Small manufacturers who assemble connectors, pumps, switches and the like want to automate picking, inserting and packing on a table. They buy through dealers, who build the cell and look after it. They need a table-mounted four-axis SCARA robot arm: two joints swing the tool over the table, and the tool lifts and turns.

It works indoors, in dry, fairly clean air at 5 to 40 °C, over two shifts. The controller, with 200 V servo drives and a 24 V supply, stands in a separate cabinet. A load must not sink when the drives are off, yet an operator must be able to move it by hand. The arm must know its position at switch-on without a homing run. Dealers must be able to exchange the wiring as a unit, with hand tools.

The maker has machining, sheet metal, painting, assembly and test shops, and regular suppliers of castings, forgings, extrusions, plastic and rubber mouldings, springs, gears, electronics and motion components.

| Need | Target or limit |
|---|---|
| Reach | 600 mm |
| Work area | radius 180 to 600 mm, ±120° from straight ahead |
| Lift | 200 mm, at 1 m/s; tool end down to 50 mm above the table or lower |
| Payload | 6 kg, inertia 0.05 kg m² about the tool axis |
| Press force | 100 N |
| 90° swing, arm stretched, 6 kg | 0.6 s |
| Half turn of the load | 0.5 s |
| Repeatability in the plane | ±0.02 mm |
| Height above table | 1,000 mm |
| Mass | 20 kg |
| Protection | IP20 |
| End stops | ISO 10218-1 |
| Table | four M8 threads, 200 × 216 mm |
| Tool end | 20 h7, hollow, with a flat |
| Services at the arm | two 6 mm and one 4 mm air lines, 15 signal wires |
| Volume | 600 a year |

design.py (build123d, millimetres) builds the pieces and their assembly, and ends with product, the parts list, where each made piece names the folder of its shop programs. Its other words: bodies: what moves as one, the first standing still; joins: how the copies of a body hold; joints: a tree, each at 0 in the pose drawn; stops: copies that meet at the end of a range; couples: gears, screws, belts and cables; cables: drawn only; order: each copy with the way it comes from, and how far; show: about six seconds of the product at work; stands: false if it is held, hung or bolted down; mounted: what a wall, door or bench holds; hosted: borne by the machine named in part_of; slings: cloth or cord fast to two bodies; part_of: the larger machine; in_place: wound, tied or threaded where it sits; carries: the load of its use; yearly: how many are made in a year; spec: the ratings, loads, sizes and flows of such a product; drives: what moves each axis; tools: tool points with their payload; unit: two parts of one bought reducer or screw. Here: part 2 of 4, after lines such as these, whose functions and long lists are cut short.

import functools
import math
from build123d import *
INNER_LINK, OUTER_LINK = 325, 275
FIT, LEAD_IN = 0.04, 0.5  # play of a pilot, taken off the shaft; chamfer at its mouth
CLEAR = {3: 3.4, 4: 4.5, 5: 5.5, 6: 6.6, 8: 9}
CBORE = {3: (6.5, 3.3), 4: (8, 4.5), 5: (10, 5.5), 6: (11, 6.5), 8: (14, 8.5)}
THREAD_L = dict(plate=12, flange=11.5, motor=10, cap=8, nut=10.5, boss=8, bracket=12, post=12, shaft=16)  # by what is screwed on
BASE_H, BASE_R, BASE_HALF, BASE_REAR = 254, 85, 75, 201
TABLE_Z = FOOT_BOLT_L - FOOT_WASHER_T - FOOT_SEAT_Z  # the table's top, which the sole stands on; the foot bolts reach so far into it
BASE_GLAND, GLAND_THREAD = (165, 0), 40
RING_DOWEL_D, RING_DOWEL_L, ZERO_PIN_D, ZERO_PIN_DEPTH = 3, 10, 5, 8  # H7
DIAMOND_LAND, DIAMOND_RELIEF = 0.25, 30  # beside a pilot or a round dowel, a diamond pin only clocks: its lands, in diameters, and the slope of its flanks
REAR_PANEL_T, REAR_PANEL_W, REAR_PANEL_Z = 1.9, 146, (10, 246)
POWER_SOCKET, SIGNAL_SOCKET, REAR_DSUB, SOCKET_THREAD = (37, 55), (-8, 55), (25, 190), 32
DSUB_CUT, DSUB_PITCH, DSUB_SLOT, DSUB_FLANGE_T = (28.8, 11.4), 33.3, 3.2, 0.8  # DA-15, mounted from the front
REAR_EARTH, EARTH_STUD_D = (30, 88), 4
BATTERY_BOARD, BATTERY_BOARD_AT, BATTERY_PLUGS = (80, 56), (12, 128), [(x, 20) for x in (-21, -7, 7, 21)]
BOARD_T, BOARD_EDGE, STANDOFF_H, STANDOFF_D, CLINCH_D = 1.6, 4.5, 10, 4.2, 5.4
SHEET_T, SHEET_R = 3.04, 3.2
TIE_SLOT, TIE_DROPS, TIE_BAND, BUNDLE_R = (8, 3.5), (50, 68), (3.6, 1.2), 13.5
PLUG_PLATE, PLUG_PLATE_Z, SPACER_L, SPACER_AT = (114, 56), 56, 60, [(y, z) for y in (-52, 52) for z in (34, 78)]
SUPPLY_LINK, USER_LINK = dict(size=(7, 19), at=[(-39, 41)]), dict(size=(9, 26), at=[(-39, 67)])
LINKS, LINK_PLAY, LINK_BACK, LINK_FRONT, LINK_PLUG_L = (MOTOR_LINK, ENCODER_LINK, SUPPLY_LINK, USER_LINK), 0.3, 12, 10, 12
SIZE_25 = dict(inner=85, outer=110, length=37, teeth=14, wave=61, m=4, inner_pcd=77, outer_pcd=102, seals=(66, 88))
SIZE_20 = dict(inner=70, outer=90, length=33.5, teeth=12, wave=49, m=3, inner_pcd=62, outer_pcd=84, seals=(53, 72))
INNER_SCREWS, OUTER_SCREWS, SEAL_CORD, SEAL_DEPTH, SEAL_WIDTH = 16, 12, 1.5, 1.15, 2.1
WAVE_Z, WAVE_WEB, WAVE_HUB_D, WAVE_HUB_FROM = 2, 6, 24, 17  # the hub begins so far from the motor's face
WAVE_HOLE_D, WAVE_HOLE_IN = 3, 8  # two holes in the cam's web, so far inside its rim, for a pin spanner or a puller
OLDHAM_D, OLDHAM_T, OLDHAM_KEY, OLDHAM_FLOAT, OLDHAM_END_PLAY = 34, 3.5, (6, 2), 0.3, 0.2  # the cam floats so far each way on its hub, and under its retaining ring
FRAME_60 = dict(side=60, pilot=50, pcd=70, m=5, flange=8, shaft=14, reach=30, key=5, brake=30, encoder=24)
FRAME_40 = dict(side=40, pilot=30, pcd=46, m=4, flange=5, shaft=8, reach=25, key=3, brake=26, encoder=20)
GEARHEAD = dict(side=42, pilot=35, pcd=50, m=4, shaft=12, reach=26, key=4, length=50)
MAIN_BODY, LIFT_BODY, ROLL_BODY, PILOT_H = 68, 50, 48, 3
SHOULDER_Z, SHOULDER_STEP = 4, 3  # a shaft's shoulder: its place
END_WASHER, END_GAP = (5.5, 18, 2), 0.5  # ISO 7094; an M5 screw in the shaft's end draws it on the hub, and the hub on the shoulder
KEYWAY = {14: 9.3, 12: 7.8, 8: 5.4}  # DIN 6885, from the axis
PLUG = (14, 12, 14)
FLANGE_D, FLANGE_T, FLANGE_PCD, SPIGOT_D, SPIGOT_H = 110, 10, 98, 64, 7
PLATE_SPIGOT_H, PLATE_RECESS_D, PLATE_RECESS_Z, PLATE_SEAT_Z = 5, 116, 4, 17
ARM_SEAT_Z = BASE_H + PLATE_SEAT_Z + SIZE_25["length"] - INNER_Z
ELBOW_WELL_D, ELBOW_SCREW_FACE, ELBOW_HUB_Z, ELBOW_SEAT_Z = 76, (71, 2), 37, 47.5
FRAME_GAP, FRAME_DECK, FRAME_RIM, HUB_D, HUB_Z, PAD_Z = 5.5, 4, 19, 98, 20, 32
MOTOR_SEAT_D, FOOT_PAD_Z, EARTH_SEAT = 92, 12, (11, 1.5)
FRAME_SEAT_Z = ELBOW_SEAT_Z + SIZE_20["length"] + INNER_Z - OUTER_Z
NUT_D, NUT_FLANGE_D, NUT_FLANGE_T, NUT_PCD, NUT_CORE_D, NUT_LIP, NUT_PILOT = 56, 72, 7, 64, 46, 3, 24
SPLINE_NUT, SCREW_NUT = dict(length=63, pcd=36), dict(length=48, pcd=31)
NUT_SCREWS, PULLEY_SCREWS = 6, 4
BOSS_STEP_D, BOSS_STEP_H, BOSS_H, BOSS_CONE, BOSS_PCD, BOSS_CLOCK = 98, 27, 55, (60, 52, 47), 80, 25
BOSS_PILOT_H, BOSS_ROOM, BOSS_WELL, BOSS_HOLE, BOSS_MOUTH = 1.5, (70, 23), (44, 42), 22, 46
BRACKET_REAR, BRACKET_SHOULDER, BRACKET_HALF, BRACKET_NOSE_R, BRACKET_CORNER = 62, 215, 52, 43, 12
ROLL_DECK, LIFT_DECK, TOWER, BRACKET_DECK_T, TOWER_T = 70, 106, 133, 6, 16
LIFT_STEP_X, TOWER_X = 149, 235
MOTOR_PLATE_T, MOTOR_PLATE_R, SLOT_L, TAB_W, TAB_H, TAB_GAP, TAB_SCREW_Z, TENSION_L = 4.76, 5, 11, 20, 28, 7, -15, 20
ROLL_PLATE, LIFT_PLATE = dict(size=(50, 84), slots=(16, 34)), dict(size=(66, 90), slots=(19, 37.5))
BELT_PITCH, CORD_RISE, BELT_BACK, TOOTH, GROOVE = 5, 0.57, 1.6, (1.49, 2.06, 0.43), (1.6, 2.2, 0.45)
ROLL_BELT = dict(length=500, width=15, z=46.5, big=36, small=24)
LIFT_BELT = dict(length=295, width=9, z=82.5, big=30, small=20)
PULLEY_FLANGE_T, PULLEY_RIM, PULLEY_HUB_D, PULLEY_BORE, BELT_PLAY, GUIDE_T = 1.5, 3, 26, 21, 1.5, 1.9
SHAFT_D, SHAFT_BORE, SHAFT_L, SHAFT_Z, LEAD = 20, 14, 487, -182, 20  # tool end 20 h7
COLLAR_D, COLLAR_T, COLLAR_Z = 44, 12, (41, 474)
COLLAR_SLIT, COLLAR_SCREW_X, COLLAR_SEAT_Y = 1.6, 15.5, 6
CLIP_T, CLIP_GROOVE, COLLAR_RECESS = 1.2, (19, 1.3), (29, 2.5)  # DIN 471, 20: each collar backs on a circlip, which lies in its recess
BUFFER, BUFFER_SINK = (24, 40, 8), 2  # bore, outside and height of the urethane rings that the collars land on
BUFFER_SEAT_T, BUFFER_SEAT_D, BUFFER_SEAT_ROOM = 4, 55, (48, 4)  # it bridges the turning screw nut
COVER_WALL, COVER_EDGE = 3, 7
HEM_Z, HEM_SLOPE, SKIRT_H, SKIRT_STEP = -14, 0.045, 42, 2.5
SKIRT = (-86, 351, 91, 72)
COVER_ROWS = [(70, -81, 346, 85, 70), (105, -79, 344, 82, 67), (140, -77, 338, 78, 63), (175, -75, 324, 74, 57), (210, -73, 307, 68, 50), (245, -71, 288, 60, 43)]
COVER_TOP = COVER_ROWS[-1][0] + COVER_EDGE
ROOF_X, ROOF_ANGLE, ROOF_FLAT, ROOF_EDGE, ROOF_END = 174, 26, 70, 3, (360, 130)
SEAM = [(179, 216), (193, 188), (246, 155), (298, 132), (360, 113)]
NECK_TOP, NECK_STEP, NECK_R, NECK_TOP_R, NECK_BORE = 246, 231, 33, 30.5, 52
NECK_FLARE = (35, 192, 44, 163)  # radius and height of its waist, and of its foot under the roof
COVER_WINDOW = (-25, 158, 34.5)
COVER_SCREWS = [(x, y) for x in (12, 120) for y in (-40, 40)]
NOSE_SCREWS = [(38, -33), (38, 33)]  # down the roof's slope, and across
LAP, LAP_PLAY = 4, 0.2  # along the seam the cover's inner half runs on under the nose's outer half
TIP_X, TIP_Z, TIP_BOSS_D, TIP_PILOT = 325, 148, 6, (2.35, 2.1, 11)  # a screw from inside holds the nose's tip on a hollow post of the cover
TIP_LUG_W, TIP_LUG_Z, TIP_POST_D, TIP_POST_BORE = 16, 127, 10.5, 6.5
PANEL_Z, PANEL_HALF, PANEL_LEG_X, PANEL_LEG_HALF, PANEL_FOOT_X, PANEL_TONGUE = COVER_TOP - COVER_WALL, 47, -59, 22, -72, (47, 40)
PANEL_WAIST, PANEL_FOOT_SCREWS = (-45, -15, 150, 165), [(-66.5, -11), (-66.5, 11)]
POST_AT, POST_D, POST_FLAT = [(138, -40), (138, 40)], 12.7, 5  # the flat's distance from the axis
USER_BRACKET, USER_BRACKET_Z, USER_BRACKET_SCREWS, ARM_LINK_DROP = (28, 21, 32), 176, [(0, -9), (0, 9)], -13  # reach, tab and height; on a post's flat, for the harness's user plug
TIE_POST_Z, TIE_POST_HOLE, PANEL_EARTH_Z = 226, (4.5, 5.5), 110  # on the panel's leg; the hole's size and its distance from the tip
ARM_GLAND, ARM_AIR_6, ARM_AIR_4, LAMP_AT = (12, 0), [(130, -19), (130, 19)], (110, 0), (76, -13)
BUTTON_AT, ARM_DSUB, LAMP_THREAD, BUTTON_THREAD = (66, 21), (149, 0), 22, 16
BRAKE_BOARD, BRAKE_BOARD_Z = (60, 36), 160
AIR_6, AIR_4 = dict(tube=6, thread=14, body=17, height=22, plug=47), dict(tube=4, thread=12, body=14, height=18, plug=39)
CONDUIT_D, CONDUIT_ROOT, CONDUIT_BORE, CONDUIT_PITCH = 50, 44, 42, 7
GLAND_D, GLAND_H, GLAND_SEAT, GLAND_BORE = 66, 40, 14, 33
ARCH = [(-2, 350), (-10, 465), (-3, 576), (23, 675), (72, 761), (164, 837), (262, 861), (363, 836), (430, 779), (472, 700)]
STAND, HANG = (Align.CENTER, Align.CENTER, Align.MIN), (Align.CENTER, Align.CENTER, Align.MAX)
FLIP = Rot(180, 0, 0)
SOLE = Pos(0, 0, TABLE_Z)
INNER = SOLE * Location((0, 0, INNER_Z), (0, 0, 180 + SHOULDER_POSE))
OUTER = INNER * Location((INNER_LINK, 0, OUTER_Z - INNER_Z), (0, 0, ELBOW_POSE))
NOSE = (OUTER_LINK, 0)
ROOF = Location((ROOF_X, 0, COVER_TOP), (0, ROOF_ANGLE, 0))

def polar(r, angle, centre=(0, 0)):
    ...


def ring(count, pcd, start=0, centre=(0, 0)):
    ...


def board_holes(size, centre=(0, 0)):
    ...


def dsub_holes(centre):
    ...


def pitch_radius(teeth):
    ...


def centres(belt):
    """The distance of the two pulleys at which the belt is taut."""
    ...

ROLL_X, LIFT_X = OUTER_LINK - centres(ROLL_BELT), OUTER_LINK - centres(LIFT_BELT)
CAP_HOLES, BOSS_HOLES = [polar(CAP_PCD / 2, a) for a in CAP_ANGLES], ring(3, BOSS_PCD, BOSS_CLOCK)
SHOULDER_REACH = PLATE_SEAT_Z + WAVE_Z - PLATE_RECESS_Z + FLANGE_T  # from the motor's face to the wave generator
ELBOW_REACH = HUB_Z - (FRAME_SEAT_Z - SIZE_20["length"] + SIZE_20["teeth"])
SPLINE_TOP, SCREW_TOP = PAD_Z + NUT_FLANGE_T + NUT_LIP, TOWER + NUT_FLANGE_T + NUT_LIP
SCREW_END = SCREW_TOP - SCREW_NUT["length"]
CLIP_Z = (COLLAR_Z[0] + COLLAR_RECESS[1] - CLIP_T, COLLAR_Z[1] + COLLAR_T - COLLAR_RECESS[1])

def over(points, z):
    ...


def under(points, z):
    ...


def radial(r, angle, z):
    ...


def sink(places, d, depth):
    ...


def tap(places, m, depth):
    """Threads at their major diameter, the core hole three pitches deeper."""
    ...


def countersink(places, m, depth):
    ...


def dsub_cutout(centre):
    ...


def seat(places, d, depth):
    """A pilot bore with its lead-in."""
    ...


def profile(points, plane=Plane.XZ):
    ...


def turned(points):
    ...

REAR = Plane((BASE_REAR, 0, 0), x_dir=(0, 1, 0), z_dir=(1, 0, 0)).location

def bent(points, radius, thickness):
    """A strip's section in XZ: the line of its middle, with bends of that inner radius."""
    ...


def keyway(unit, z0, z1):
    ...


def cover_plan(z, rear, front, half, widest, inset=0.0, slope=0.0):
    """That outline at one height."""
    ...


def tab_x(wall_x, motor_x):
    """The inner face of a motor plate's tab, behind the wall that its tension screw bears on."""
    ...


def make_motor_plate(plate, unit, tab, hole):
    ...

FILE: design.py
def make_roll_plate():
    return make_motor_plate(ROLL_PLATE, GEARHEAD, tab_x(BRACKET_REAR, ROLL_X), CLEAR[4])


def make_lift_plate():
    return make_motor_plate(LIFT_PLATE, FRAME_60, tab_x(LIFT_STEP_X, LIFT_X), 5)


def tip_radius(teeth):
    return round(pitch_radius(teeth) - CORD_RISE, 2)


def flank_points(centre, radius, blend, at):
    """Of a round tooth or groove with its centre on x, and the blend whose centre is at that place: where the two meet."""
    f = radius / (radius + blend)
    return centre + (at[0] - centre) * f, at[1] * f


def groove_points(teeth):
    """Half an HTD 5M groove on +x: where its mouth leaves the rim, where mouth and root meet, and the root."""
    tip, (r, depth, mouth) = tip_radius(teeth), GROOVE
    centre = tip - depth + r
    angle = math.degrees(math.acos(((tip - mouth) ** 2 + centre ** 2 - (r + mouth) ** 2) / (2 * centre * (tip - mouth))))
    return polar(tip, angle), flank_points(centre, r, mouth, polar(tip - mouth, angle)), (tip - depth, 0)


def round_form(edge, waist, root, blend, beyond):
    """A tooth or groove through these points and their mirror images, closed at x = beyond."""
    with BuildSketch() as form:
        with BuildLine():
            ThreePointArc(waist, root, (waist[0], -waist[1]))
            RadiusArc(edge, waist, blend)
            RadiusArc((waist[0], -waist[1]), (edge[0], -edge[1]), blend)
            Polyline(edge, (beyond, edge[1]), (beyond, -edge[1]), (edge[0], -edge[1]))
        make_face()
    return form.sketch


def grooves(teeth, width, clock=0):
    """From z = 0 up."""
    groove = round_form(*groove_points(teeth), GROOVE[2], tip_radius(teeth) + 1)
    with BuildSketch() as sketch:
        with PolarLocations(0, teeth, clock):
            add(groove)
    extrude(sketch.sketch, width, mode=Mode.SUBTRACT)


def groove_clock(belt):
    """A belt with an odd number of teeth meets its small pulley half a pitch on."""
    return belt["length"] // BELT_PITCH % 2 * 180 / belt["small"]


SPLINE_HUB, SCREW_HUB = ROLL_BELT["z"] - 0.5 - SPLINE_TOP, SCREW_END - LIFT_BELT["z"] - LIFT_BELT["width"] - 0.5


def nut_pulley_profile(belt, hub):
    bore, r, pilot, top = PULLEY_BORE / 2, tip_radius(belt["big"]), (NUT_PILOT - FIT) / 2, belt["width"] + BELT_PLAY
    return [(bore, -hub - 1.8), (pilot, -hub - 1.8, 0.3), (pilot, -hub), (NUT_CORE_D / 2 - 1, -hub, LEAD_IN), (NUT_CORE_D / 2 - 1, -PULLEY_FLANGE_T),
            (r + PULLEY_RIM, -PULLEY_FLANGE_T), (r + PULLEY_RIM, 0), (r, 0), (r, top, 0.8), (bore, top, LEAD_IN)]


def make_nut_pulley(belt, nut, hub):
    with BuildPart() as pulley:
        turned(nut_pulley_profile(belt, hub))
        grooves(belt["big"], belt["width"] + BELT_PLAY)
        sink(over(ring(PULLEY_SCREWS, nut["pcd"], 45), belt["width"] + BELT_PLAY), CLEAR[5], belt["width"] + BELT_PLAY + hub)
    return pulley.part


def make_spline_pulley():
    return make_nut_pulley(ROLL_BELT, SPLINE_NUT, SPLINE_HUB)


def make_screw_pulley():
    return make_nut_pulley(LIFT_BELT, SCREW_NUT, SCREW_HUB)


def make_belt_guide():
    """The screw pulley's lower flange."""
    with BuildPart() as guide:
        Cylinder(tip_radius(LIFT_BELT["big"]) + PULLEY_RIM, GUIDE_T, align=STAND)
        sink(over([(0, 0)], GUIDE_T), PULLEY_BORE, GUIDE_T)
        sink(over(ring(PULLEY_SCREWS, SCREW_NUT["pcd"], 45), GUIDE_T), CLEAR[5], GUIDE_T)
    return guide.part


def buffer_seat_profile():
    hole, ring_r, turret, room, floor = BOSS_HOLE / 2, BUFFER[1] / 2 + 0.1, BUFFER_SEAT_D / 2, BUFFER_SEAT_ROOM, BUFFER_SEAT_ROOM[1] + BUFFER_SEAT_T
    return [(hole, room[1]), (room[0] / 2, room[1]), (room[0] / 2, 0, LEAD_IN), (NUT_FLANGE_D / 2, 0, LEAD_IN), (NUT_FLANGE_D / 2, BUFFER_SEAT_T, LEAD_IN), (turret, BUFFER_SEAT_T),
            (turret, floor + BUFFER_SINK, LEAD_IN), (ring_r, floor + BUFFER_SINK, LEAD_IN), (ring_r, floor), (hole, floor, LEAD_IN)]


def make_buffer_seat():
    with BuildPart() as buffer_seat:
        turned(buffer_seat_profile())
        sink(over(ring(NUT_SCREWS, NUT_PCD), BUFFER_SEAT_T), CLEAR[4], BUFFER_SEAT_T)
    return buffer_seat.part


def nose_boss_profile():
    """The lower buffer lies flush in its tip, with room to bulge."""
    step, (root, tip, waist), hole, ring_r, floor = (BOSS_STEP_D - FIT) / 2, BOSS_CONE, BOSS_HOLE / 2, BUFFER[1] / 2 + 0.1, BUFFER[2] - BOSS_H
    return [(BOSS_MOUTH / 2, -BOSS_H, LEAD_IN), (tip / 2, -BOSS_H, 1.5), (tip / 2, -waist), (root / 2, -BOSS_STEP_H), (step, -BOSS_STEP_H, 1.5), (step, BOSS_PILOT_H, LEAD_IN),
            (BOSS_ROOM[0] / 2, BOSS_PILOT_H, LEAD_IN), (BOSS_ROOM[0] / 2, -BOSS_ROOM[1]), (BOSS_WELL[0] / 2, -BOSS_ROOM[1]), (BOSS_WELL[0] / 2, -BOSS_WELL[1]), (hole, -BOSS_WELL[1]),
            (hole, floor, LEAD_IN), (ring_r, floor), (ring_r, floor - BUFFER_SINK, LEAD_IN), (BOSS_MOUTH / 2, floor - BUFFER_SINK)]


def make_nose_boss():
    with BuildPart() as boss:
        turned(nose_boss_profile())
        sink(over(BOSS_HOLES, BOSS_PILOT_H), CLEAR[4], BOSS_PILOT_H + BOSS_STEP_H)
    return boss.part


def collar_profile():
    recess, floor = COLLAR_RECESS[0] / 2, COLLAR_T - COLLAR_RECESS[1]
    return [(SHAFT_D / 2, 0, LEAD_IN), (COLLAR_D / 2, 0, 1), (COLLAR_D / 2, COLLAR_T, 1), (recess, COLLAR_T, LEAD_IN), (recess, floor), (SHAFT_D / 2, floor)]


COLLAR_SCREW = Location((COLLAR_SCREW_X, COLLAR_SEAT_Y, COLLAR_T / 2), (-90, 0, 0))


def make_stop_collar():
    with BuildPart() as collar:
        turned(collar_profile())
        Box(COLLAR_D, COLLAR_SLIT, COLLAR_T, align=(Align.MIN, Align.CENTER, Align.MIN), mode=Mode.SUBTRACT)
        sink([COLLAR_SCREW * FLIP], CBORE[4][0], COLLAR_D)
        sink([COLLAR_SCREW], CLEAR[4], COLLAR_SEAT_Y)
        sink([COLLAR_SCREW], 4, COLLAR_D)
    return collar.part


POST_L = PANEL_Z - SHEET_T - ROLL_DECK


def make_panel_post():
    with BuildPart() as post:
        turned([(0, 0), (POST_D / 2, 0, LEAD_IN), (POST_D / 2, POST_L, LEAD_IN), (0, POST_L)])
        tap(over([(0, 0)], POST_L) + under([(0, 0)], 0), 4, THREAD_L["post"])
        with Locations((0, POST_FLAT, USER_BRACKET_Z - ROLL_DECK)):
            Box(POST_D, POST_D, USER_BRACKET[2] + 2, align=(Align.CENTER, Align.MIN, Align.CENTER), mode=Mode.SUBTRACT)
        sink([Location((0, POST_FLAT, USER_BRACKET_Z - ROLL_DECK + z), (-90, 0, 0)) for _, z in USER_BRACKET_SCREWS], 4, POST_D)
    return post.part


def make_user_plug_bracket():
    """It lies on a panel post's flat; x runs from the post's axis to the tab, which holds the socket."""
    (reach, depth, height), t = USER_BRACKET, REAR_PANEL_T
    with BuildPart() as bracket:
        extrude(bent([(-6, t / 2), (reach - t / 2, t / 2), (reach - t / 2, -depth)], SHEET_R, t), height / 2, both=True)
        sink(over(USER_BRACKET_SCREWS, t), CLEAR[4], t)
        with BuildSketch(Plane.YZ.offset(reach)):
            with Locations((0, ARM_LINK_DROP)):
                Rectangle(*(side + LINK_PLAY for side in USER_LINK["size"][::-1]))
        extrude(amount=-t, mode=Mode.SUBTRACT)
    return bracket.part


TIE_POST_L = ARM_GLAND[0] - BUNDLE_R - PANEL_LEG_X - SHEET_T
TIE_POST_EYE = Location((0, -POST_D / 2, TIE_POST_L - TIE_POST_HOLE[1]), (90, 0, 0))


def make_tie_post():
    """It reaches from the panel's leg to the harness, which a tie through its eye holds."""
    with BuildPart() as post:
        turned([(0, 0), (POST_D / 2, 0, LEAD_IN), (POST_D / 2, TIE_POST_L, 1), (0, TIE_POST_L)])
        tap(under([(0, 0)], 0), 4, THREAD_L["post"])
        sink([TIE_POST_EYE], TIE_POST_HOLE[0], POST_D)
    return post.part


def leg_holes():
    """Up from the brake board's middle, and across."""
    return [(board_holes(BRAKE_BOARD), STANDOFF_D), ([TIE_POST_AT], CLEAR[4]), ([PANEL_EARTH], EARTH_STUD_D)]


def user_panel_holes():
    return [([ARM_GLAND], GLAND_THREAD + 0.5), (ARM_AIR_6, AIR_6["thread"] + 0.3), ([ARM_AIR_4], AIR_4["thread"] + 0.3), ([LAMP_AT], LAMP_THREAD + 0.3),
            ([BUTTON_AT], BUTTON_THREAD + 0.3), (COVER_SCREWS, CLINCH_D)]


def user_panel_line():
    """The middle of the sheet: foot, leg, top, and the tongue under the nose."""
    half, drop = SHEET_T / 2, COVER_WALL + SHEET_T / 2
    tip = (ROOF * Pos(PANEL_TONGUE[0], 0, -drop)).position
    knee = ROOF_X - drop * math.tan(math.radians(ROOF_ANGLE / 2))
    return [(PANEL_FOOT_X, FOOT_PAD_Z + half), (PANEL_LEG_X + half, FOOT_PAD_Z + half), (PANEL_LEG_X + half, PANEL_Z - half), (knee, PANEL_Z - half), (tip.X, tip.Z)]


LEG = Plane((PANEL_LEG_X, 0, BRAKE_BOARD_Z), x_dir=(0, 0, 1), z_dir=(1, 0, 0)).location
TIE_POST_AT, PANEL_EARTH = (TIE_POST_Z - BRAKE_BOARD_Z, 0), (PANEL_EARTH_Z - BRAKE_BOARD_Z, 0)


def make_user_panel():
    half = [(PANEL_FOOT_X - 1, PANEL_LEG_HALF), *zip(PANEL_WAIST, (PANEL_LEG_HALF, PANEL_HALF, PANEL_HALF, PANEL_TONGUE[1])), (OUTER_LINK, PANEL_TONGUE[1])]
    with BuildPart() as panel:
        extrude(bent(user_panel_line(), SHEET_R, SHEET_T), PANEL_HALF + 1, both=True)
        extrude(profile(half + [(x, -y) for x, y in half[::-1]], Plane.XY), COVER_TOP, dir=(0, 0, 1), mode=Mode.INTERSECT)
        for points, d in user_panel_holes():
            sink(over(points, PANEL_Z), d, SHEET_T)
        extrude(Pos(0, 0, PANEL_Z) * dsub_cutout(ARM_DSUB), SHEET_T, dir=(0, 0, -1), mode=Mode.SUBTRACT)
        countersink(over(POST_AT, PANEL_Z), 4, SHEET_T)
        sink([ROOF * p for p in over(NOSE_SCREWS, -COVER_WALL)], CLINCH_D, SHEET_T)
        for points, d in leg_holes():
            sink([LEG * p for p in over(points, SHEET_T)], d, SHEET_T)
        sink(over(PANEL_FOOT_SCREWS, FOOT_PAD_Z + SHEET_T), CLEAR[4], SHEET_T)
    return panel.part


# ---------------------------------------------------------------- cover and nose

def roof(inset):
    """What lies above the nose's slope, seen from the side."""
    back, knee = ((ROOF * Pos(s, 0, -inset)).position for s in (-15, ROOF_FLAT))
    with BuildSketch(Plane.XZ) as sketch:
        with BuildLine():
            flat = Line((back.X, back.Z), (knee.X, knee.Z))
            arc = TangentArc(flat @ 1, (ROOF_END[0], ROOF_END[1] - 1.3 * inset), tangent=flat % 1)
            Polyline(arc @ 1, (ROOF_END[0], COVER_TOP + 60), (back.X, COVER_TOP + 60), flat @ 0)
        make_face()
    return sketch.sketch


@functools.cache
def skin(inset, rounded=True):
    """The outer arm's shape, or the room inside it: skirt, step, side and crown, under the sloping roof."""
    brow = HEM_Z + SKIRT_H - inset / 4
    skirt = [cover_plan(HEM_Z, *SKIRT, inset, HEM_SLOPE), cover_plan(brow, *SKIRT, inset + 0.8, HEM_SLOPE)]
    side = [cover_plan(brow + 4, *SKIRT, inset + 0.8 + SKIRT_STEP, HEM_SLOPE), *(cover_plan(*row, inset) for row in COVER_ROWS)]
    (z, *top), r = COVER_ROWS[-1], COVER_EDGE - inset
    crown = [side[-1], *(cover_plan(z + r * math.sin(t), *top, COVER_EDGE - r * math.cos(t) + 0.6 * math.sin(t)) for t in (k * math.pi / 8 for k in range(1, 5)))]
    bands = [Solid.make_loft([f.outer_wire() for f in rows], len(rows) == 2) for rows in (skirt, [skirt[1], side[0]], side, crown)]
    walls = [f for band in bands for f in band.faces() if len(f.edges()) > 1]
    with BuildPart() as body:
        add(Solid(Shell([skirt[0], *walls, crown[-1]])).fix())
        extrude(roof(inset), 2 * SKIRT[2], both=True, mode=Mode.SUBTRACT)
        if rounded:
            slope = [e for f in body.faces() if f.geom_type != GeomType.BSPLINE and f.center().X > ROOF_X and f.center().Z > COVER_ROWS[0][0] for e in f.edges()]
            fillet([e for e in slope if slope.count(e) == 1], ROOF_EDGE - inset / 2)
    return body.part


def nose_side(beyond=0):
    """All that lies on the nose's side of the seam, or so far beyond it."""
    with BuildSketch(Plane.XZ) as sketch:
        with BuildLine():
            drop = Line((SEAM[0][0] - 2, COVER_TOP + 60), SEAM[0])
            sweep_ = Spline(*SEAM, tangents=[drop % 1, (1, -0.28)])
            Polyline(sweep_ @ 1, (SEAM[-1][0], COVER_TOP + 60), drop @ 0)
        make_face()
    with BuildPart() as side:
        extrude(sketch.sketch.moved(Pos(beyond, 0, beyond)), 2 * SKIRT[2], both=True)
    return side.part


def cover_cut():
    """What the cover leaves to the nose: the seam, and the step of its lap."""
    with BuildPart() as cut:
        add(nose_side())
        add(skin((COVER_WALL + LAP_PLAY) / 2, False), mode=Mode.SUBTRACT)
        add(nose_side(LAP))
    return cut.part


def tip_lug_block(top):
    """From the lug's underside, which runs down into the front wall, up to that height."""
    low = TIP_LUG_Z - COVER_WALL
    with BuildPart() as block:
        extrude(profile([(TIP_X - 7, low), (TIP_X + 6, low), (TIP_X + 19, low - 5), (TIP_X + 19, top), (TIP_X - 7, top)]), TIP_LUG_W / 2, both=True)
    return block.part


def tip_lug():
    with BuildPart() as lug:
        add(tip_lug_block(TIP_LUG_Z))
        add(skin(COVER_WALL - 0.8, False), mode=Mode.INTERSECT)
    return lug.part


def tip_post(d, low, top):
    """The post on the lug, or its bore."""
    with BuildPart() as post:
        with Locations((TIP_X, 0, low)):
            Cone(d / 2 + (top - low) * math.tan(math.radians(1)), d / 2, top - low, align=STAND)
    return post.part


def tip_boss():
    """It hangs from the nose's roof down to the cover's post."""
    with BuildPart() as boss:
        with Locations((TIP_X, 0, TIP_Z)):
            Cone(TIP_BOSS_D / 2, TIP_BOSS_D / 2 + 0.3, 25, align=STAND)
        add(skin((COVER_WALL - LAP_PLAY) / 2, False), mode=Mode.INTERSECT)
        with Locations((TIP_X, 0, TIP_Z)):
            Cone(*(d / 2 for d in TIP_PILOT[:2]), TIP_PILOT[2], align=STAND, mode=Mode.SUBTRACT)
    return boss.part


def cover_openings(screws=COVER_SCREWS):
    """The window over the user panel, and the holes of the cover's screws."""
    back, front, half = COVER_WINDOW
    with BuildPart() as openings:
        with BuildSketch(Plane.XY.offset(PANEL_Z)) as window:
            with Locations(((back + front) / 2, 0)):
                Rectangle(front - back, 2 * half)
            fillet(window.vertices().group_by(Axis.X)[0], half - 1)
            fillet(window.vertices().group_by(Axis.X)[-1], 10)
        extrude(amount=40, both=True)
        with Locations(*over(screws, PANEL_Z)):
            Cylinder(CLEAR[4] / 2, 80)
    return openings.part


def hollow(outer, inner):
    """The wall between two bodies that stand on one plane."""
    (big, *outside), (small, *inside) = (body.faces().sort_by(Axis.Z) for body in (outer, inner))
    return Solid(Shell([*outside, *inside, Face(big.outer_wire(), [small.outer_wire()])])).fix()


def make_cover():
    with BuildPart() as cover:
        add(hollow(skin(0), skin(COVER_WALL)))
        add(tip_lug())
        add(cover_cut(), mode=Mode.SUBTRACT)
        add(tip_post(TIP_POST_D, TIP_LUG_Z - 1, TIP_Z))
        add(tip_post(TIP_POST_BORE, TIP_LUG_Z - 2 * COVER_WALL, TIP_Z - COVER_WALL), mode=Mode.SUBTRACT)
        sink(over([(TIP_X, 0)], TIP_Z), CLEAR[3], COVER_WALL)
        add(cover_openings(), mode=Mode.SUBTRACT)
    return cover.part


def neck(inset):
    """The collar's sleeve, which flares into the roof; or the room inside it."""
    waist, waist_z, foot, foot_z = NECK_FLARE
    top, step = NECK_TOP - inset, NECK_STEP - inset
    with BuildSketch(Plane.XZ) as section:
        with BuildLine():
            wall = Polyline((0, foot_z), (0, top), (NECK_TOP_R - inset - 0.3, top), (NECK_TOP_R - inset, step), (NECK_R - inset, step - 1), (waist - inset, waist_z))
            flare = TangentArc(wall @ 1, (foot - inset, foot_z), tangent=wall % 1)
            Line(flare @ 1, wall @ 0)
        make_face()
    with BuildPart() as sleeve:
        revolve(section.sketch, Axis.Z)
    return sleeve.part.moved(Pos(*NOSE))


def nose_shape(inset):
    with BuildPart() as shape:
        add(skin(inset))
        add(neck(inset))
    return shape.part


def nose_rebate():
    """The room for the cover's lap."""
    with BuildPart() as rebate:
        add(skin((COVER_WALL - LAP_PLAY) / 2, False))
        add(nose_side(LAP + LAP_PLAY), mode=Mode.SUBTRACT)
    return rebate.part


def make_nose():
    with BuildPart() as nose:
        add(hollow(nose_shape(0), nose_shape(COVER_WALL)))
        add(nose_side(), mode=Mode.INTERSECT)
        add(nose_rebate(), mode=Mode.SUBTRACT)
        add(tip_boss())
        sink(over([NOSE], COVER_TOP + 20), NECK_BORE, 40)
        sink([ROOF * p for p in over(NOSE_SCREWS, 0)], CLEAR[4], COVER_WALL)
    return nose.part


# ---------------------------------------------------------------- bought drive units, to their catalogue sizes

def race(size):
    """The crossed rollers' circle: its radius, height and half diagonal."""
    return size["inner"] / 2 + 0.15, size["length"] - 17, size["outer"] / 28


def make_circular_spline(size):
    """The rigid ring, which is also the output bearing's inner ring."""
    (r, z, a), bore, out, seal = race(size), size["wave"] / 2 + 0.9, (size["inner"] - FIT) / 2, size["seals"][0] / 2
    with BuildPart() as part:
        turned([(bore, 0), (seal - 0.2, 0), (seal - 0.2, SEAL_DEPTH), (seal - 0.2 + SEAL_WIDTH, SEAL_DEPTH), (seal - 0.2 + SEAL_WIDTH, 0), (out, 0, LEAD_IN), (out, z - a + r - out), (r - a, z), (out, z + a - r + out),
                (out, size["length"] - 6), (bore + 1.5, size["length"] - 6), (bore + 1.5, size["teeth"]), (bore, size["teeth"])])
        sink(under(reducer_holes(size, "inner"), 0), size["m"], 10)
        seat(under([reducer_dowel(size, "inner")], 0), RING_DOWEL_D, RING_DOWEL_L / 2 + 1)
    return part.part


def make_crossed_rollers(size):
    r, z, a = race(size)
    with BuildPart() as part:
        turned([(r - a, z), (r, z - a), (r + a - 0.05, z), (r, z + a)])
    return part.part


def make_flexspline(size):
    """The thin hat, with the output bearing's outer ring under its brim."""
    (r, z, a), cup, out, top, seal = race(size), size["wave"] / 2 + 0.1, (size["outer"] - FIT) / 2, size["length"], size["seals"][1] / 2
    with BuildPart() as part:
        turned([(cup, 1), (cup + 0.7, 1), (cup + 0.7, top - 4), (r + 0.15, top - 4), (r + 0.15, z + a), (r + a + 0.15, z), (r + 0.15, z - a), (r + 0.15, 10), (out, 10, LEAD_IN), (out, top, LEAD_IN),
                (seal - 0.2 + SEAL_WIDTH, top), (seal - 0.2 + SEAL_WIDTH, top - SEAL_DEPTH), (seal - 0.2, top - SEAL_DEPTH), (seal - 0.2, top), (seal - 2, top), (seal - 2, top - 3), (cup, top - 3)])
        sink(over(reducer_holes(size, "outer"), top), size["m"], 11)
        seat(over([reducer_dowel(size, "outer")], top), RING_DOWEL_D, RING_DOWEL_L / 2 + 1)
    return part.part


def reducer_holes(size, which, centre=(0, 0)):
    count, starts = (INNER_SCREWS, (0, 11.25)) if which == "inner" else (OUTER_SCREWS, (15, 0))
    return ring(count, size[which + "_pcd"], starts[size is SIZE_20], centre)


def reducer_dowel(size, which, centre=(0, 0)):
    """Midway between a ring's first two screws."""
    (x0, y0), (x1, y1) = reducer_holes(size, which)[:2]
    return polar(size[which + "_pcd"] / 2, math.degrees(math.atan2(y0 + y1, x0 + x1)), centre)


def oldham_keys(z, across, play, mode):
    """A pair of the coupling's keys from z up, or their slots."""
    with Locations(Rot(0, 0, across) * Pos(0, 0, z)):
        Box(OLDHAM_D + 2 * play, OLDHAM_KEY[0] + play, OLDHAM_KEY[1], align=STAND, mode=mode)


def make_wave_generator(size):
    """The cam with its thin bearing; z runs from the face that lies on the Oldham ring."""
    r, width, bore = size["wave"] / 2, size["teeth"] - WAVE_Z, WAVE_HUB_D / 2 + OLDHAM_FLOAT
    with BuildPart() as part:
        turned([(bore, 0), (r, 0, LEAD_IN), (r, width, LEAD_IN), (r - 5.5, width), (r - 5.5, WAVE_WEB), (bore, WAVE_WEB)])
        oldham_keys(0, 0, FIT, Mode.SUBTRACT)
        sink(over(ring(2, 2 * (r - WAVE_HOLE_IN), 90), WAVE_WEB), WAVE_HOLE_D, WAVE_WEB)
    return part.part


def make_oldham_ring():
    """It slides one way in the cam and across that in the hub, so that the cam centres itself in the flexspline."""
    with BuildPart() as part:
        Cylinder(OLDHAM_D / 2, OLDHAM_T, align=HANG)
        oldham_keys(0, 0, -FIT, Mode.ADD)
        oldham_keys(-OLDHAM_T - OLDHAM_KEY[1], 90, -FIT, Mode.ADD)
        Cylinder(OLDHAM_D / 2, OLDHAM_D, mode=Mode.INTERSECT)
        Cylinder(WAVE_HUB_D / 2 + OLDHAM_FLOAT, OLDHAM_D, mode=Mode.SUBTRACT)
    return part.part


def make_wave_hub(reach):
    """Bored and keyed for the motor, from whose face z runs; its retaining ring holds the cam."""
    bore, r, flange, ring_z, floor = FRAME_60["shaft"] / 2, WAVE_HUB_D / 2, reach - OLDHAM_T, reach + WAVE_WEB + OLDHAM_END_PLAY, FRAME_60["reach"] + END_GAP
    with BuildPart() as hub:
        turned([(r, flange - OLDHAM_T), (OLDHAM_D / 2, flange - OLDHAM_T), (OLDHAM_D / 2, flange), (r, flange)])
        oldham_keys(flange - OLDHAM_KEY[1], 90, FIT, Mode.SUBTRACT)
        turned([(bore, WAVE_HUB_FROM, LEAD_IN), (r, WAVE_HUB_FROM), (r, ring_z), (r + 2, ring_z), (r + 2, ring_z + 1.2), (END_WASHER[1] / 2 + 0.5, ring_z + 1.2), (END_WASHER[1] / 2 + 0.5, floor), (bore, floor)])
        keyway(FRAME_60, WAVE_HUB_FROM, floor)
    return hub.part


def motor_section(unit, z, relieved=True):
    with BuildSketch(Plane.XY.offset(z)) as section:
        Rectangle(unit["side"], unit["side"])
        chamfer(section.vertices(), unit["side"] / 22)
        with Locations(*ring(4, unit["pcd"] + relieved * 4, 45)):
            Circle(unit["m"] + 3 if relieved else CLEAR[unit["m"]] / 2, mode=Mode.SUBTRACT)
    return section.sketch.faces().sort_by(SortBy.AREA)[-1]


def plug_at(unit, z):
    return Location((0, -unit["side"] / 2 - PLUG[1] / 2, z))


def make_motor_case(unit, body):
    """Flange, stator and both bearings, with the power socket on its side."""
    with BuildPart() as case:
        extrude(motor_section(unit, 0, False), unit["flange"], dir=(0, 0, -1))
        extrude(motor_section(unit, -unit["flange"]), body - unit["flange"], dir=(0, 0, -1))
        Cylinder((unit["pilot"] - FIT) / 2, PILOT_H, align=STAND)
        with Locations(plug_at(unit, 10 - body)):
            Box(*PLUG)
        sink(over([(0, 0)], PILOT_H), unit["shaft"] + 0.02, body + PILOT_H)
        sink(over([(0, 0)], PILOT_H), unit["shaft"] + SHOULDER_STEP + 0.02, unit["flange"] + PILOT_H + 5)
        sink(over([(0, 0)], -unit["flange"] - 5), unit["side"] / 2 + 1, body - unit["flange"] - 13)
    return case.part


def keyed_shaft(unit, root, neck):
    """Its shoulder reaches back to the neck; all but the smallest shaft have an M5 thread in the end."""
    r, shoulder = ((d - FIT / 2) / 2 for d in (unit["shaft"], unit["shaft"] + SHOULDER_STEP))
    turned([(0, root), (r, root), (r, neck), (shoulder, neck), (shoulder, SHOULDER_Z), (r, SHOULDER_Z), (r, unit["reach"], LEAD_IN), (0, unit["reach"])])
    with Locations((0, 0, 7)):
        Box(KEYWAY[unit["shaft"]] - 0.3, unit["key"] - FIT / 2, unit["reach"] - 9, align=(Align.MIN, Align.CENTER, Align.MIN))
    if unit is not FRAME_40:
        sink(over([(0, 0)], unit["reach"]), 5, THREAD_L["shaft"])


def make_motor_rotor(unit, body, tail):
    with BuildPart() as rotor:
        keyed_shaft(unit, -tail - 8, -unit["flange"] - 6)
        with Locations((0, 0, -unit["flange"] - 5.1)):
            Cylinder(unit["side"] / 4, body - unit["flange"] - 13.2, align=HANG)
    return rotor.part


def brake_plug_z(unit, body):
    return -body - unit["brake"] / 2 - 2


def make_motor_brake(unit, body):
    with BuildPart() as brake:
        extrude(motor_section(unit, -body), unit["brake"], dir=(0, 0, -1))
        with Locations(plug_at(unit, brake_plug_z(unit, body))):
            Box(*PLUG)
        sink(over([(0, 0)], -body), unit["shaft"] + 0.2, unit["brake"])
    return brake.part


def make_encoder(unit, tail):
    with BuildPart() as encoder:
        extrude(motor_section(unit, -tail), unit["encoder"], dir=(0, 0, -1))
        with Locations(plug_at(unit, -tail - unit["encoder"] / 2) * Pos(unit["side"] / 10, 0, 0)):
            Box(*PLUG)
        sink(over([(0, 0)], -tail), unit["shaft"] + 0.4, 10)
    return encoder.part

def make_gearhead_case():
    g = GEARHEAD
    with BuildPart() as case:
        with BuildSketch():
            RectangleRounded(g["side"], g["side"], 3)
        extrude(amount=-g["length"])
        Cylinder((g["pilot"] - FIT) / 2, PILOT_H, align=STAND)
        sink(over([(0, 0)], PILOT_H), g["shaft"] + SHOULDER_STEP + 0.02, 15)
        sink(under([(0, 0)], -g["length"]), FRAME_40["pilot"], g["length"] - 10)
        sink(over(ring(4, g["pcd"], 45), 0) + under(ring(4, FRAME_40["pcd"], 45), -g["length"]), 4, 10)
    return case.part


def make_gearhead_carrier():
    with BuildPart() as carrier:
        keyed_shaft(GEARHEAD, -12, -11)
        with Locations((0, 0, -10.1)):
            Cylinder(FRAME_40["pilot"] / 2 - 0.3, 13, align=HANG)
    return carrier.part


def make_gearhead_sun():
    with BuildPart() as sun:
        with Locations((0, 0, -23.3)):
            Cylinder(FRAME_40["pilot"] / 2 - 0.5, 18, align=HANG)
        sink(under([(0, 0)], -GEARHEAD["length"]), FRAME_40["shaft"] - FIT / 2, FRAME_40["reach"] + 0.5)
        keyway(FRAME_40, -GEARHEAD["length"], FRAME_40["reach"] + 0.5 - GEARHEAD["length"])
    return sun.part


def ball_rows(nut):
    """Heights of a nut's two angular contact rows, below its top."""
    return -NUT_LIP - 6, NUT_LIP + 6 - nut["length"]


def make_nut_ring(nut):
    """The flanged outer ring; z runs down from the top of the turning nut."""
    bore, under_flange, (upper, lower) = NUT_CORE_D / 2 + 0.05, -NUT_LIP - NUT_FLANGE_T, ball_rows(nut)
    with BuildPart() as part:
        turned([(bore, 1 - nut["length"]), ((NUT_D - FIT) / 2, 1 - nut["length"], LEAD_IN), ((NUT_D - FIT) / 2, under_flange), (NUT_FLANGE_D / 2, under_flange), (NUT_FLANGE_D / 2, -NUT_LIP, LEAD_IN), (bore, -NUT_LIP)])
        with Locations((0, 0, upper), (0, 0, lower)):
            Torus(NUT_CORE_D / 2, 2.05, mode=Mode.SUBTRACT)
        sink(over(ring(NUT_SCREWS, NUT_PCD), -NUT_LIP), CLEAR[4], NUT_FLANGE_T)
    return part.part


def nut_face(nut):
    """Where the pulley sits: on top of the spline nut, under the screw nut."""
    return Location() if nut is SPLINE_NUT else Pos(0, 0, -nut["length"]) * FLIP


def make_nut(nut):
    with BuildPart() as part:
        Cylinder(NUT_CORE_D / 2, nut["length"], align=HANG)
        with Locations(*[(0, 0, z) for z in ball_rows(nut)]):
            Torus(NUT_CORE_D / 2, 2)
        sink(over([(0, 0)], 0), SHAFT_D + FIT, nut["length"])
        seat([nut_face(nut)], NUT_PILOT, 2)
        sink([nut_face(nut) * p for p in over(ring(PULLEY_SCREWS, nut["pcd"], 45), 0)], 5, 12)
    return part.part


def make_spline_shaft():
    """Hollow, with one ball thread, four ball grooves from end to end and a groove for each circlip; the tool end has its flat and its dimple."""
    r, start = SHAFT_D / 2, COLLAR_Z[0] + COLLAR_T + 2
    turn = Edge.make_helix(LEAD, LEAD, r + 0.6)
    thread = Solid.sweep(Face(Wire.make_circle(1.9, Plane((r + 0.6, 0, 0), z_dir=(0, 1, 0)))), Wire([turn]), is_frenet=True)
    with BuildPart() as shaft:
        turned([(SHAFT_BORE / 2, 0), (r, 0, 1), (r, SHAFT_L, LEAD_IN), (SHAFT_BORE / 2, SHAFT_L)])
        for k in range(math.ceil((SHAFT_L - start) / LEAD)):
            add(thread.moved(Pos(0, 0, start + k * LEAD)), mode=Mode.SUBTRACT)
        with Locations(*over(ring(4, SHAFT_D + 2.4, 45), -1)):
            Cylinder(1.9, SHAFT_L + 2, align=STAND, mode=Mode.SUBTRACT)
        for z in (CLIP_Z[0], CLIP_Z[1] + CLIP_T - CLIP_GROOVE[1]):
            revolve(profile([(CLIP_GROOVE[0] / 2, z), (r + 1, z), (r + 1, z + CLIP_GROOVE[1]), (CLIP_GROOVE[0] / 2, z + CLIP_GROOVE[1])]), Axis.Z, mode=Mode.SUBTRACT)
        with Locations((-r, 0, 15)):
            Box(2, SHAFT_D, 10, mode=Mode.SUBTRACT)
        with Locations(radial(r, 90, 15)):
            Cone(0, 2, 2, align=(Align.CENTER, Align.CENTER, Align.MAX), mode=Mode.SUBTRACT)
    return shaft.part


def pulley_seat(deck, belt):
    """From the far end of a motor's pulley, where its teeth begin, to the shaft's shoulder."""
    return deck + MOTOR_PLATE_T - SHOULDER_Z - belt["z"] + BELT_PLAY / 2


def make_drive_pulley(belt, unit, deck):
    """Flanged on both sides, hub up; z = 0 is the lower end of its teeth."""
    bore, r, width, t, top = unit["shaft"] / 2, tip_radius(belt["small"]), belt["width"] + BELT_PLAY, PULLEY_FLANGE_T, pulley_seat(deck, belt)
    with BuildPart() as pulley:
        Cylinder(r, width, align=STAND)
        grooves(belt["small"], width, groove_clock(belt))
        turned([(0, 0), (r, 0), (r + PULLEY_RIM, -0.5), (r + PULLEY_RIM, -t), (0, -t)])
        turned([(0, width), (r, width), (r + PULLEY_RIM, width + 0.5), (r + PULLEY_RIM, width + t), (PULLEY_HUB_D / 2, width + t), (PULLEY_HUB_D / 2, top, LEAD_IN), (0, top)])
        seat(over([(0, 0)], top), 2 * bore, top + t)
        keyway(unit, -t, top)
    return pulley.part


def make_belt(belt):
    """Round its two pulleys, the big one at the origin and the small one on -x."""
    big, small, apart = tip_radius(belt["big"]), tip_radius(belt["small"]), centres(belt)
    wrap = math.degrees(math.acos((small - big) / apart))

    def loop(out):
        a, b = polar(big + out, wrap), polar(small + out, wrap, (-apart, 0))
        return Wire([Edge.make_three_point_arc((big + out, 0), polar(big + out, wrap / 2), a), Edge.make_line(a, b), Edge.make_three_point_arc(b, (-apart - small - out, 0), (b[0], -b[1])),
                     Edge.make_line((b[0], -b[1]), (a[0], -a[1])), Edge.make_three_point_arc((a[0], -a[1]), polar(big + out, -wrap / 2), (big + out, 0))])

    cord, count = loop(CORD_RISE), belt["length"] // BELT_PITCH
    r, height, root = TOOTH
    foot = math.sqrt((r + root) ** 2 - (height - r - root) ** 2)
    tooth = round_form((-CORD_RISE, foot), flank_points(r - height - CORD_RISE, r, root, (-CORD_RISE - root, foot)), (-CORD_RISE - height, 0), root, 0)
    teeth = [Plane(cord @ (k / count), x_dir=(cord % (k / count)).cross(Vector(0, 0, 1)), z_dir=(0, 0, 1)).location for k in range(count)]
    with BuildPart() as part:
        with BuildSketch():
            add(Face(loop(BELT_BACK), [loop(0)]))
            with Locations(*teeth):
                add(tooth)
        extrude(amount=belt["width"])
    return part.part


# ---------------------------------------------------------------- bought fittings; z = 0 is the panel's outer face

def hexagon(flats, z, height):
    with BuildSketch(Plane.XY.offset(z)) as sketch:
        RegularPolygon(flats / 2, 6, major_radius=False, rotation=30)
    extrude(sketch.sketch, height)


def make_lock_nut(thread, flats, height):
    with BuildPart() as nut:
        hexagon(flats, 0, height)
        sink(over([(0, 0)], height), thread, height)
    return nut.part


GLAND_STUB, AIR_STUB, SOCKET_STUB, LAMP_STUB, DSUB_DEPTH, JACK_L = 13, 15, 14, 18, 10.5, 8


def make_gland():
    r = GLAND_D / 2
    with BuildPart() as gland:
        with BuildSketch(Plane.XZ) as section:
            add(profile([(GLAND_BORE / 2, -GLAND_STUB), (GLAND_THREAD / 2, -GLAND_STUB, 1), (GLAND_THREAD / 2, 0), (r, 0, 1), (r, GLAND_H), (CONDUIT_D / 2, GLAND_H),
                         (CONDUIT_D / 2, GLAND_SEAT), (GLAND_BORE / 2, GLAND_SEAT, 2)], Plane.XY))
            fillet(section.vertices().group_by(Axis.Y)[-1].sort_by(Axis.X)[-1], 7)
        revolve(axis=Axis.Z)
        with PolarLocations(r + 1, 6, 15):
            Box(5, GLAND_D / 2, GLAND_H - 9, align=STAND, mode=Mode.SUBTRACT)
    return gland.part


def arch_points():
    """The conduit's middle line, from the seat in the base's fitting to the seat in the arm's."""
    a, b = Vector(*BASE_GLAND, TABLE_Z + BASE_H + GLAND_SEAT), (OUTER * Pos(*ARM_GLAND, PANEL_Z + GLAND_SEAT)).position
    way, rise = Vector(b.X - a.X, b.Y - a.Y).normalized(), Vector(0, 0, GLAND_H - GLAND_SEAT + 2)
    return [a, a + rise, *(Vector(a.X, a.Y, TABLE_Z + z) + way * s for s, z in ARCH), b + rise, b], way


def make_conduit():
    points, way = arch_points()
    path = Wire([Edge.make_line(*points[:2]), Edge.make_spline(points[1:-1], tangents=[(0, 0, 1), (0, 0, -1)]), Edge.make_line(*points[-2:])])
    across, ribs = Vector(0, 0, 1).cross(way), round(path.length / CONDUIT_PITCH)

    def hoop(s, d):
        return Wire.make_circle(d / 2, Plane(path @ (s / ribs) - points[0], x_dir=across, z_dir=path % (s / ribs)))

    outside = [hoop(k + f, d) for k in range(ribs) for f, d in ((0, CONDUIT_ROOT), (0.15, CONDUIT_D), (0.6, CONDUIT_D), (0.75, CONDUIT_ROOT))] + [hoop(ribs, CONDUIT_ROOT)]
    inside = [hoop(ribs * k / 100, CONDUIT_BORE) for k in range(101)]
    walls = [f for hoops in (outside, inside) for f in Solid.make_loft(hoops, ruled=True).faces() if len(f.edges()) > 1]
    return Solid(Shell([*walls, *(Face(outside[k], [inside[k]]) for k in (0, -1))])).fix()


def make_air_fitting(air):
    """Push-in bulkhead union with its release collar."""
    with BuildPart() as fitting:
        r, top = air["body"] / 2, air["height"]
        turned([(air["tube"] / 2, -AIR_STUB), (air["thread"] / 2, -AIR_STUB, LEAD_IN), (air["thread"] / 2, 0), (r - 0.3, 0), (r - 0.3, top - 6, 1), (r - 3.5, top - 6), (r - 3.5, top - 3),
                (r - 1, top - 3), (r - 1, top, LEAD_IN), (air["tube"] / 2, top)])
        hexagon(air["body"], 0, top - 9)
        sink(over([(0, 0)], top), air["tube"], top)
    return fitting.part


def make_air_plug(air):
    r, top = air["tube"] / 2, air["plug"]
    with BuildPart() as plug:
        turned([(0, air["height"] - 14), (r, air["height"] - 14, LEAD_IN), (r, air["height"] + 2), (r - 0.7, air["height"] + 4), (r - 0.7, top - 4), (r + 2, top - 2.5), (r + 2, top, LEAD_IN), (0, top)])
    return plug.part


def make_round_socket(pins, pin_d):
    """Keyed circular connector for the cabinet's cable: the pins are on the robot's side, and dead when it is unplugged."""
    with BuildPart() as socket:
        turned([(0, -SOCKET_STUB), (SOCKET_THREAD / 2, -SOCKET_STUB, LEAD_IN), (SOCKET_THREAD / 2, 0), (19, 0), (19, 3, LEAD_IN), (14.5, 3), (14.5, 17, LEAD_IN), (12.5, 17), (12.5, 5), (0, 5)])
        with Locations((0, 12.5, 5)):
            Box(2, 3, 11, align=STAND)
        with Locations(*over(pins, 5)):
            Cylinder(pin_d / 2, 8, align=STAND)
    return socket.part


def make_dsub():
    """DA-15 socket: flange, shell, body and solder cups."""
    with BuildPart() as dsub:
        with BuildSketch():
            RectangleRounded(12.5, 39.2, 1.5)
        extrude(amount=DSUB_FLANGE_T)
        with BuildSketch():
            Trapezoid(24.7, 7.9, 80, rotation=90)
        extrude(amount=7)
        with BuildSketch():
            RectangleRounded(10.7, 27.5, 2.5)
        extrude(amount=-4.5)
        Box(7, 22, DSUB_DEPTH, align=HANG)
        sink(over(dsub_holes((0, 0)), DSUB_FLANGE_T), 3.1, DSUB_FLANGE_T)
        sink(over([(1.4 * (-1) ** k, 1.37 * k) for k in range(-7, 8)], 7), 1.1, 4)
    return dsub.part


def make_jack_screw():
    """It holds the D-sub socket, and takes the locking screw of the plug."""
    with BuildPart() as screw:
        hexagon(5, 0, 4.8)
        Cylinder(1.5, JACK_L, align=HANG)
        sink(over([(0, 0)], 4.8), 3, 4)
    return screw.part


def make_link_socket(link):
    """Keyed panel socket, open toward +z; its two ears snap behind the plate."""
    (w, h), t = link["size"], REAR_PANEL_T
    with BuildPart() as socket:
        with Locations((0, 0, -LINK_BACK)):
            Box(w, h, LINK_BACK + LINK_FRONT, align=STAND)
        Box(w + 3, h, 1.2, align=STAND)
        extrude(profile([(-w / 2 - 0.7, -t), (w / 2 + 0.7, -t), (w / 2, -t - 4), (-w / 2, -t - 4)]), 2.5, both=True)
        with Locations((0, 0, 2)):
            Box(w - 2, h - 2, LINK_FRONT, align=STAND, mode=Mode.SUBTRACT)
        with Locations((w / 2 - 1.5, h / 2 - 1.5, 2)):
            Box(1, 1, LINK_FRONT - 2, align=STAND)
    return socket.part


def make_link_plug(link):
    """With crimped contacts, and a latch on its side."""
    w, h = link["size"]
    with BuildPart() as plug:
        with Locations((0, 0, 2)):
            Box(w - 2.1, h - 2.1, LINK_FRONT - 2, align=STAND)
        with Locations((w / 2 - 1.5, h / 2 - 1.5, 2)):
            Box(1.2, 1.2, LINK_FRONT - 2, align=STAND, mode=Mode.SUBTRACT)
        with Locations((0, 0, LINK_FRONT)):
            Box(w, h, LINK_PLUG_L, align=STAND)
        extrude(profile([(h / 2, LINK_FRONT + 2), (h / 2, LINK_FRONT + 5), (h / 2 + 2, LINK_FRONT + 9), (h / 2 + 2, LINK_FRONT - 5), (h / 2 + 0.1, LINK_FRONT - 5), (h / 2 + 1, LINK_FRONT + 2)], Plane.YZ), 2, both=True)
    return plug.part


def make_spacer():
    with BuildPart() as spacer:
        hexagon(7, 0, SPACER_L)
        sink(over([(0, 0)], SPACER_L) + under([(0, 0)], 0), 4, THREAD_L["post"])
    return spacer.part


def make_cable_tie(back, half):
    """Round the harness at the origin, and straight across what it is tied to, so far behind."""
    width, t = TIE_BAND
    angle = 180 - math.degrees(math.atan2(half, back) + math.acos(BUNDLE_R / math.hypot(back, half)))
    x, y = polar(BUNDLE_R, angle)
    with BuildSketch() as bundle:
        with BuildLine():
            Polyline((x, y), (-back, half), (-back, -half), (x, -y))
            ThreePointArc((x, -y), (BUNDLE_R, 0), (x, y))
        make_face()
    with BuildPart() as tie:
        with BuildSketch():
            offset(bundle.sketch, t)
            add(bundle.sketch, mode=Mode.SUBTRACT)
        extrude(amount=width / 2, both=True)
        with Locations((0, BUNDLE_R + 2.5, 0)):
            Box(5, 4, width + 2)
    return tie.part


def make_lamp():
    with BuildPart() as lamp:
        turned([(0, -LAMP_STUB), (LAMP_THREAD / 2, -LAMP_STUB, LEAD_IN), (LAMP_THREAD / 2, 0), (19.5, 0), (19.5, 5, 1), (0, 5)])
        with Locations((0, 0, 5)):
            Sphere(17.5, arc_size1=0, align=STAND)
    return lamp.part


def make_button():
    with BuildPart() as button:
        turned([(0, -LAMP_STUB), (BUTTON_THREAD / 2, -LAMP_STUB, LEAD_IN), (BUTTON_THREAD / 2, 0), (9.5, 0), (9.5, 2, 1), (6, 2), (6, 3.5, LEAD_IN), (0, 3.5)])
    return button.part


# ---------------------------------------------------------------- standard parts

HEAD = {3: (5.5, 2.5), 4: (7, 3), 5: (8.5, 4), 6: (10, 5), 8: (13, 6), 10: (16, 8)}  # diameter and key


def hex_socket(flats, top, depth):
    with BuildSketch(Plane.XY.offset(top)) as sketch:
        RegularPolygon(flats / 2, 6, major_radius=False)
    extrude(sketch.sketch, -depth, mode=Mode.SUBTRACT)


@functools.cache
def make_cap_screw(m, length):
    head, key = HEAD[m]
    with BuildPart() as screw:
        turned([(0, -length), (m / 2, -length, min(0.12 * m, 0.6)), (m / 2, 0), (head / 2, 0), (head / 2, m, 0.05 * head), (0, m)])
        hex_socket(key, m, 0.55 * m)
    return screw.part


@functools.cache
def make_button_screw(m, length):
    with BuildPart() as screw:
        turned([(0, -length), (m / 2, -length, 0.12 * m), (m / 2, 0), (0.95 * m, 0), (0.95 * m, 0.08 * m), (0.86 * m, 0.22 * m), (0.65 * m, 0.43 * m), (0.39 * m, 0.55 * m), (0, 0.55 * m)])
        hex_socket(m / 2 + 0.5, 0.55 * m, 0.33 * m)
    return screw.part


def make_tapping_screw(d, length):
    with BuildPart() as screw:
        turned([(0, -length), (0.1 * d, -length), (d / 2, 0.8 * d - length), (d / 2, 0), (0.95 * d, 0), (0.95 * d, 0.48 * d), (0.62 * d, 0.83 * d), (0, 0.83 * d)])
        with Locations(Pos(0, 0, 0.83 * d), Location((0, 0, 0.83 * d), (0, 0, 90))):
            Box(d, 0.2 * d, 0.45 * d, align=HANG, mode=Mode.SUBTRACT)
    return screw.part


def make_hex_bolt(m, length, flats, height):
    with BuildPart() as bolt:
        turned([(0, -length), (m / 2, -length, 0.12 * m), (m / 2, 0), (0, 0)])
        hexagon(flats, 0, height)
    return bolt.part


def make_stud(m, length):
    with BuildPart() as stud:
        turned([(0, 0), (m / 2, 0), (m / 2, length, 0.12 * m), (0, length)])
    return stud.part


def make_rubber_pad():
    with BuildPart() as pad:
        Cone(4.2, 5, 3, align=HANG)
    return pad.part


@functools.cache
def make_countersunk_screw(m, length):
    with BuildPart() as screw:
        turned([(0, -length), (m / 2, -length, 0.1 * m), (m / 2, -0.62 * m), (1.12 * m, 0), (0, 0)])
        hex_socket(m / 2 + 0.5, 0, 0.44 * m)
    return screw.part


def make_set_screw(m, length):
    with BuildPart() as screw:
        turned([(0, -length), (m / 2, -length, 0.12 * m), (m / 2, 0), (0, 0)])
        hex_socket(m / 2, 0, m / 2)
    return screw.part


def make_washer(bore, outside, thickness):
    with BuildPart() as washer:
        turned([(bore / 2, 0), (outside / 2, 0), (outside / 2, thickness), (bore / 2, thickness)])
    return washer.part


def make_clinch_nut():
    with BuildPart() as nut:
        turned([(2, -0.9), (CLINCH_D / 2, -0.9), (CLINCH_D / 2, 0), (3.95, 0), (3.95, 2), (2, 2)])
    return nut.part


def make_dowel(d, length):
    with BuildPart() as dowel:
        turned([(0, 0), (d / 2, 0, d / 10), (d / 2, length, d / 10), (0, length)])
    return dowel.part


def make_diamond_pin(d, shank, head):
    """Its round shank is pressed in below z = 0. The head bears on two lands, on y, and is relieved along x."""
    r, land = (d - FIT) / 2, DIAMOND_LAND * d / 2
    tip = r + land * math.tan(math.radians(90 - DIAMOND_RELIEF))
    waist = tip * math.tan(math.radians(DIAMOND_RELIEF))
    with BuildPart() as diamond:
        turned([(0, 0), (r, 0), (r, head, d / 6), (0, head)])
        extrude(profile([(waist, 0), (0, tip), (-waist, 0), (0, -tip)], Plane.XY), head, dir=(0, 0, 1), mode=Mode.INTERSECT)
        turned([(0, -shank), (d / 2, -shank, d / 10), (d / 2, 0), (0, 0)])
    return diamond.part


def make_circlip():
    r = CLIP_GROOVE[0] / 2
    with BuildPart() as clip:
        with BuildSketch():
            with Locations((-0.6, 0)):
                Circle(r + 2)
            with Locations((r + 1.3, 0)):
                RectangleRounded(4.6, 10, 1.5)
            Circle(r, mode=Mode.SUBTRACT)
            Rectangle(2 * r, 2, align=(Align.MIN, Align.CENTER), mode=Mode.SUBTRACT)
            with Locations((r + 1.6, -3), (r + 1.6, 3)):
                Circle(1, mode=Mode.SUBTRACT)
        extrude(amount=CLIP_T)
    return clip.part


def make_o_ring(bore):
    with BuildPart() as o_ring:
        Torus((bore + SEAL_CORD) / 2, SEAL_CORD / 2)
    return o_ring.part


# ---------------------------------------------------------------- where the units stand

HALF_TURN, LIFT_TAIL, ROLL_TAIL = Rot(0, 0, 180), LIFT_BODY + FRAME_60["brake"], ROLL_BODY + FRAME_40["brake"]
PLATE, REAR_IN = SOLE * Pos(0, 0, BASE_H), SOLE * REAR
SHOULDER_RING, SHOULDER_HAT = PLATE * Pos(0, 0, PLATE_SEAT_Z), INNER * Pos(0, 0, ARM_SEAT_Z - SIZE_25["length"])
ELBOW_RING, ELBOW_HAT = INNER * Pos(INNER_LINK, 0, ELBOW_SEAT_Z), OUTER * Pos(0, 0, FRAME_SEAT_Z - SIZE_20["length"])
SHOULDER_MOTOR = PLATE * Location((0, 0, PLATE_RECESS_Z - FLANGE_T), (0, 0, 90))
ELBOW_MOTOR = OUTER * Pos(0, 0, HUB_Z) * FLIP * HALF_TURN
LIFT_SLIDE, ROLL_SLIDE = OUTER * Pos(LIFT_X, 0, LIFT_DECK), OUTER * Pos(ROLL_X, 0, ROLL_DECK)
LIFT_MOTOR, ROLL_HEAD = (slide * Pos(0, 0, MOTOR_PLATE_T) * FLIP * HALF_TURN for slide in (LIFT_SLIDE, ROLL_SLIDE))
ROLL_MOTOR = ROLL_HEAD * Pos(0, 0, -GEARHEAD["length"])
QUILL = OUTER * Pos(*NOSE)
LIFT_PULLEY, ROLL_PULLEY = (OUTER * Pos(x, 0, belt["z"] - BELT_PLAY / 2) for x, belt in ((LIFT_X, LIFT_BELT), (ROLL_X, ROLL_BELT)))
SPLINE_PULLEY, SCREW_PULLEY = QUILL * Pos(0, 0, SPLINE_TOP + SPLINE_HUB), QUILL * Pos(0, 0, SCREW_END - SCREW_HUB) * FLIP
COLLARS = [QUILL * Pos(0, 0, SHAFT_Z + COLLAR_Z[0] + COLLAR_T) * FLIP, QUILL * Location((0, 0, SHAFT_Z + COLLAR_Z[1]), (0, 0, 200))]
BUFFER_SEAT, GUIDE = QUILL * Pos(0, 0, TOWER + NUT_FLANGE_T), SCREW_PULLEY * Pos(0, 0, LIFT_BELT["width"] + BELT_PLAY)
REAR_OUT, PANEL_TOP, PANEL_UNDER = REAR_IN * Pos(0, 0, REAR_PANEL_T), OUTER * Pos(0, 0, PANEL_Z), OUTER * Pos(0, 0, PANEL_Z - SHEET_T)
BATTERY = REAR_OUT * Pos(*BATTERY_BOARD_AT) * FLIP
MAIN_MOTORS = (SHOULDER_MOTOR, ELBOW_MOTOR)
WAVES = (SHOULDER_MOTOR * Pos(0, 0, SHOULDER_REACH), ELBOW_MOTOR * Pos(0, 0, ELBOW_REACH))
SHAFT_ENDS = [*(motor * Pos(0, 0, FRAME_60["reach"] + END_GAP) for motor in MAIN_MOTORS), *(pulley * Pos(0, 0, -PULLEY_FLANGE_T) * FLIP for pulley in (LIFT_PULLEY, ROLL_PULLEY))]
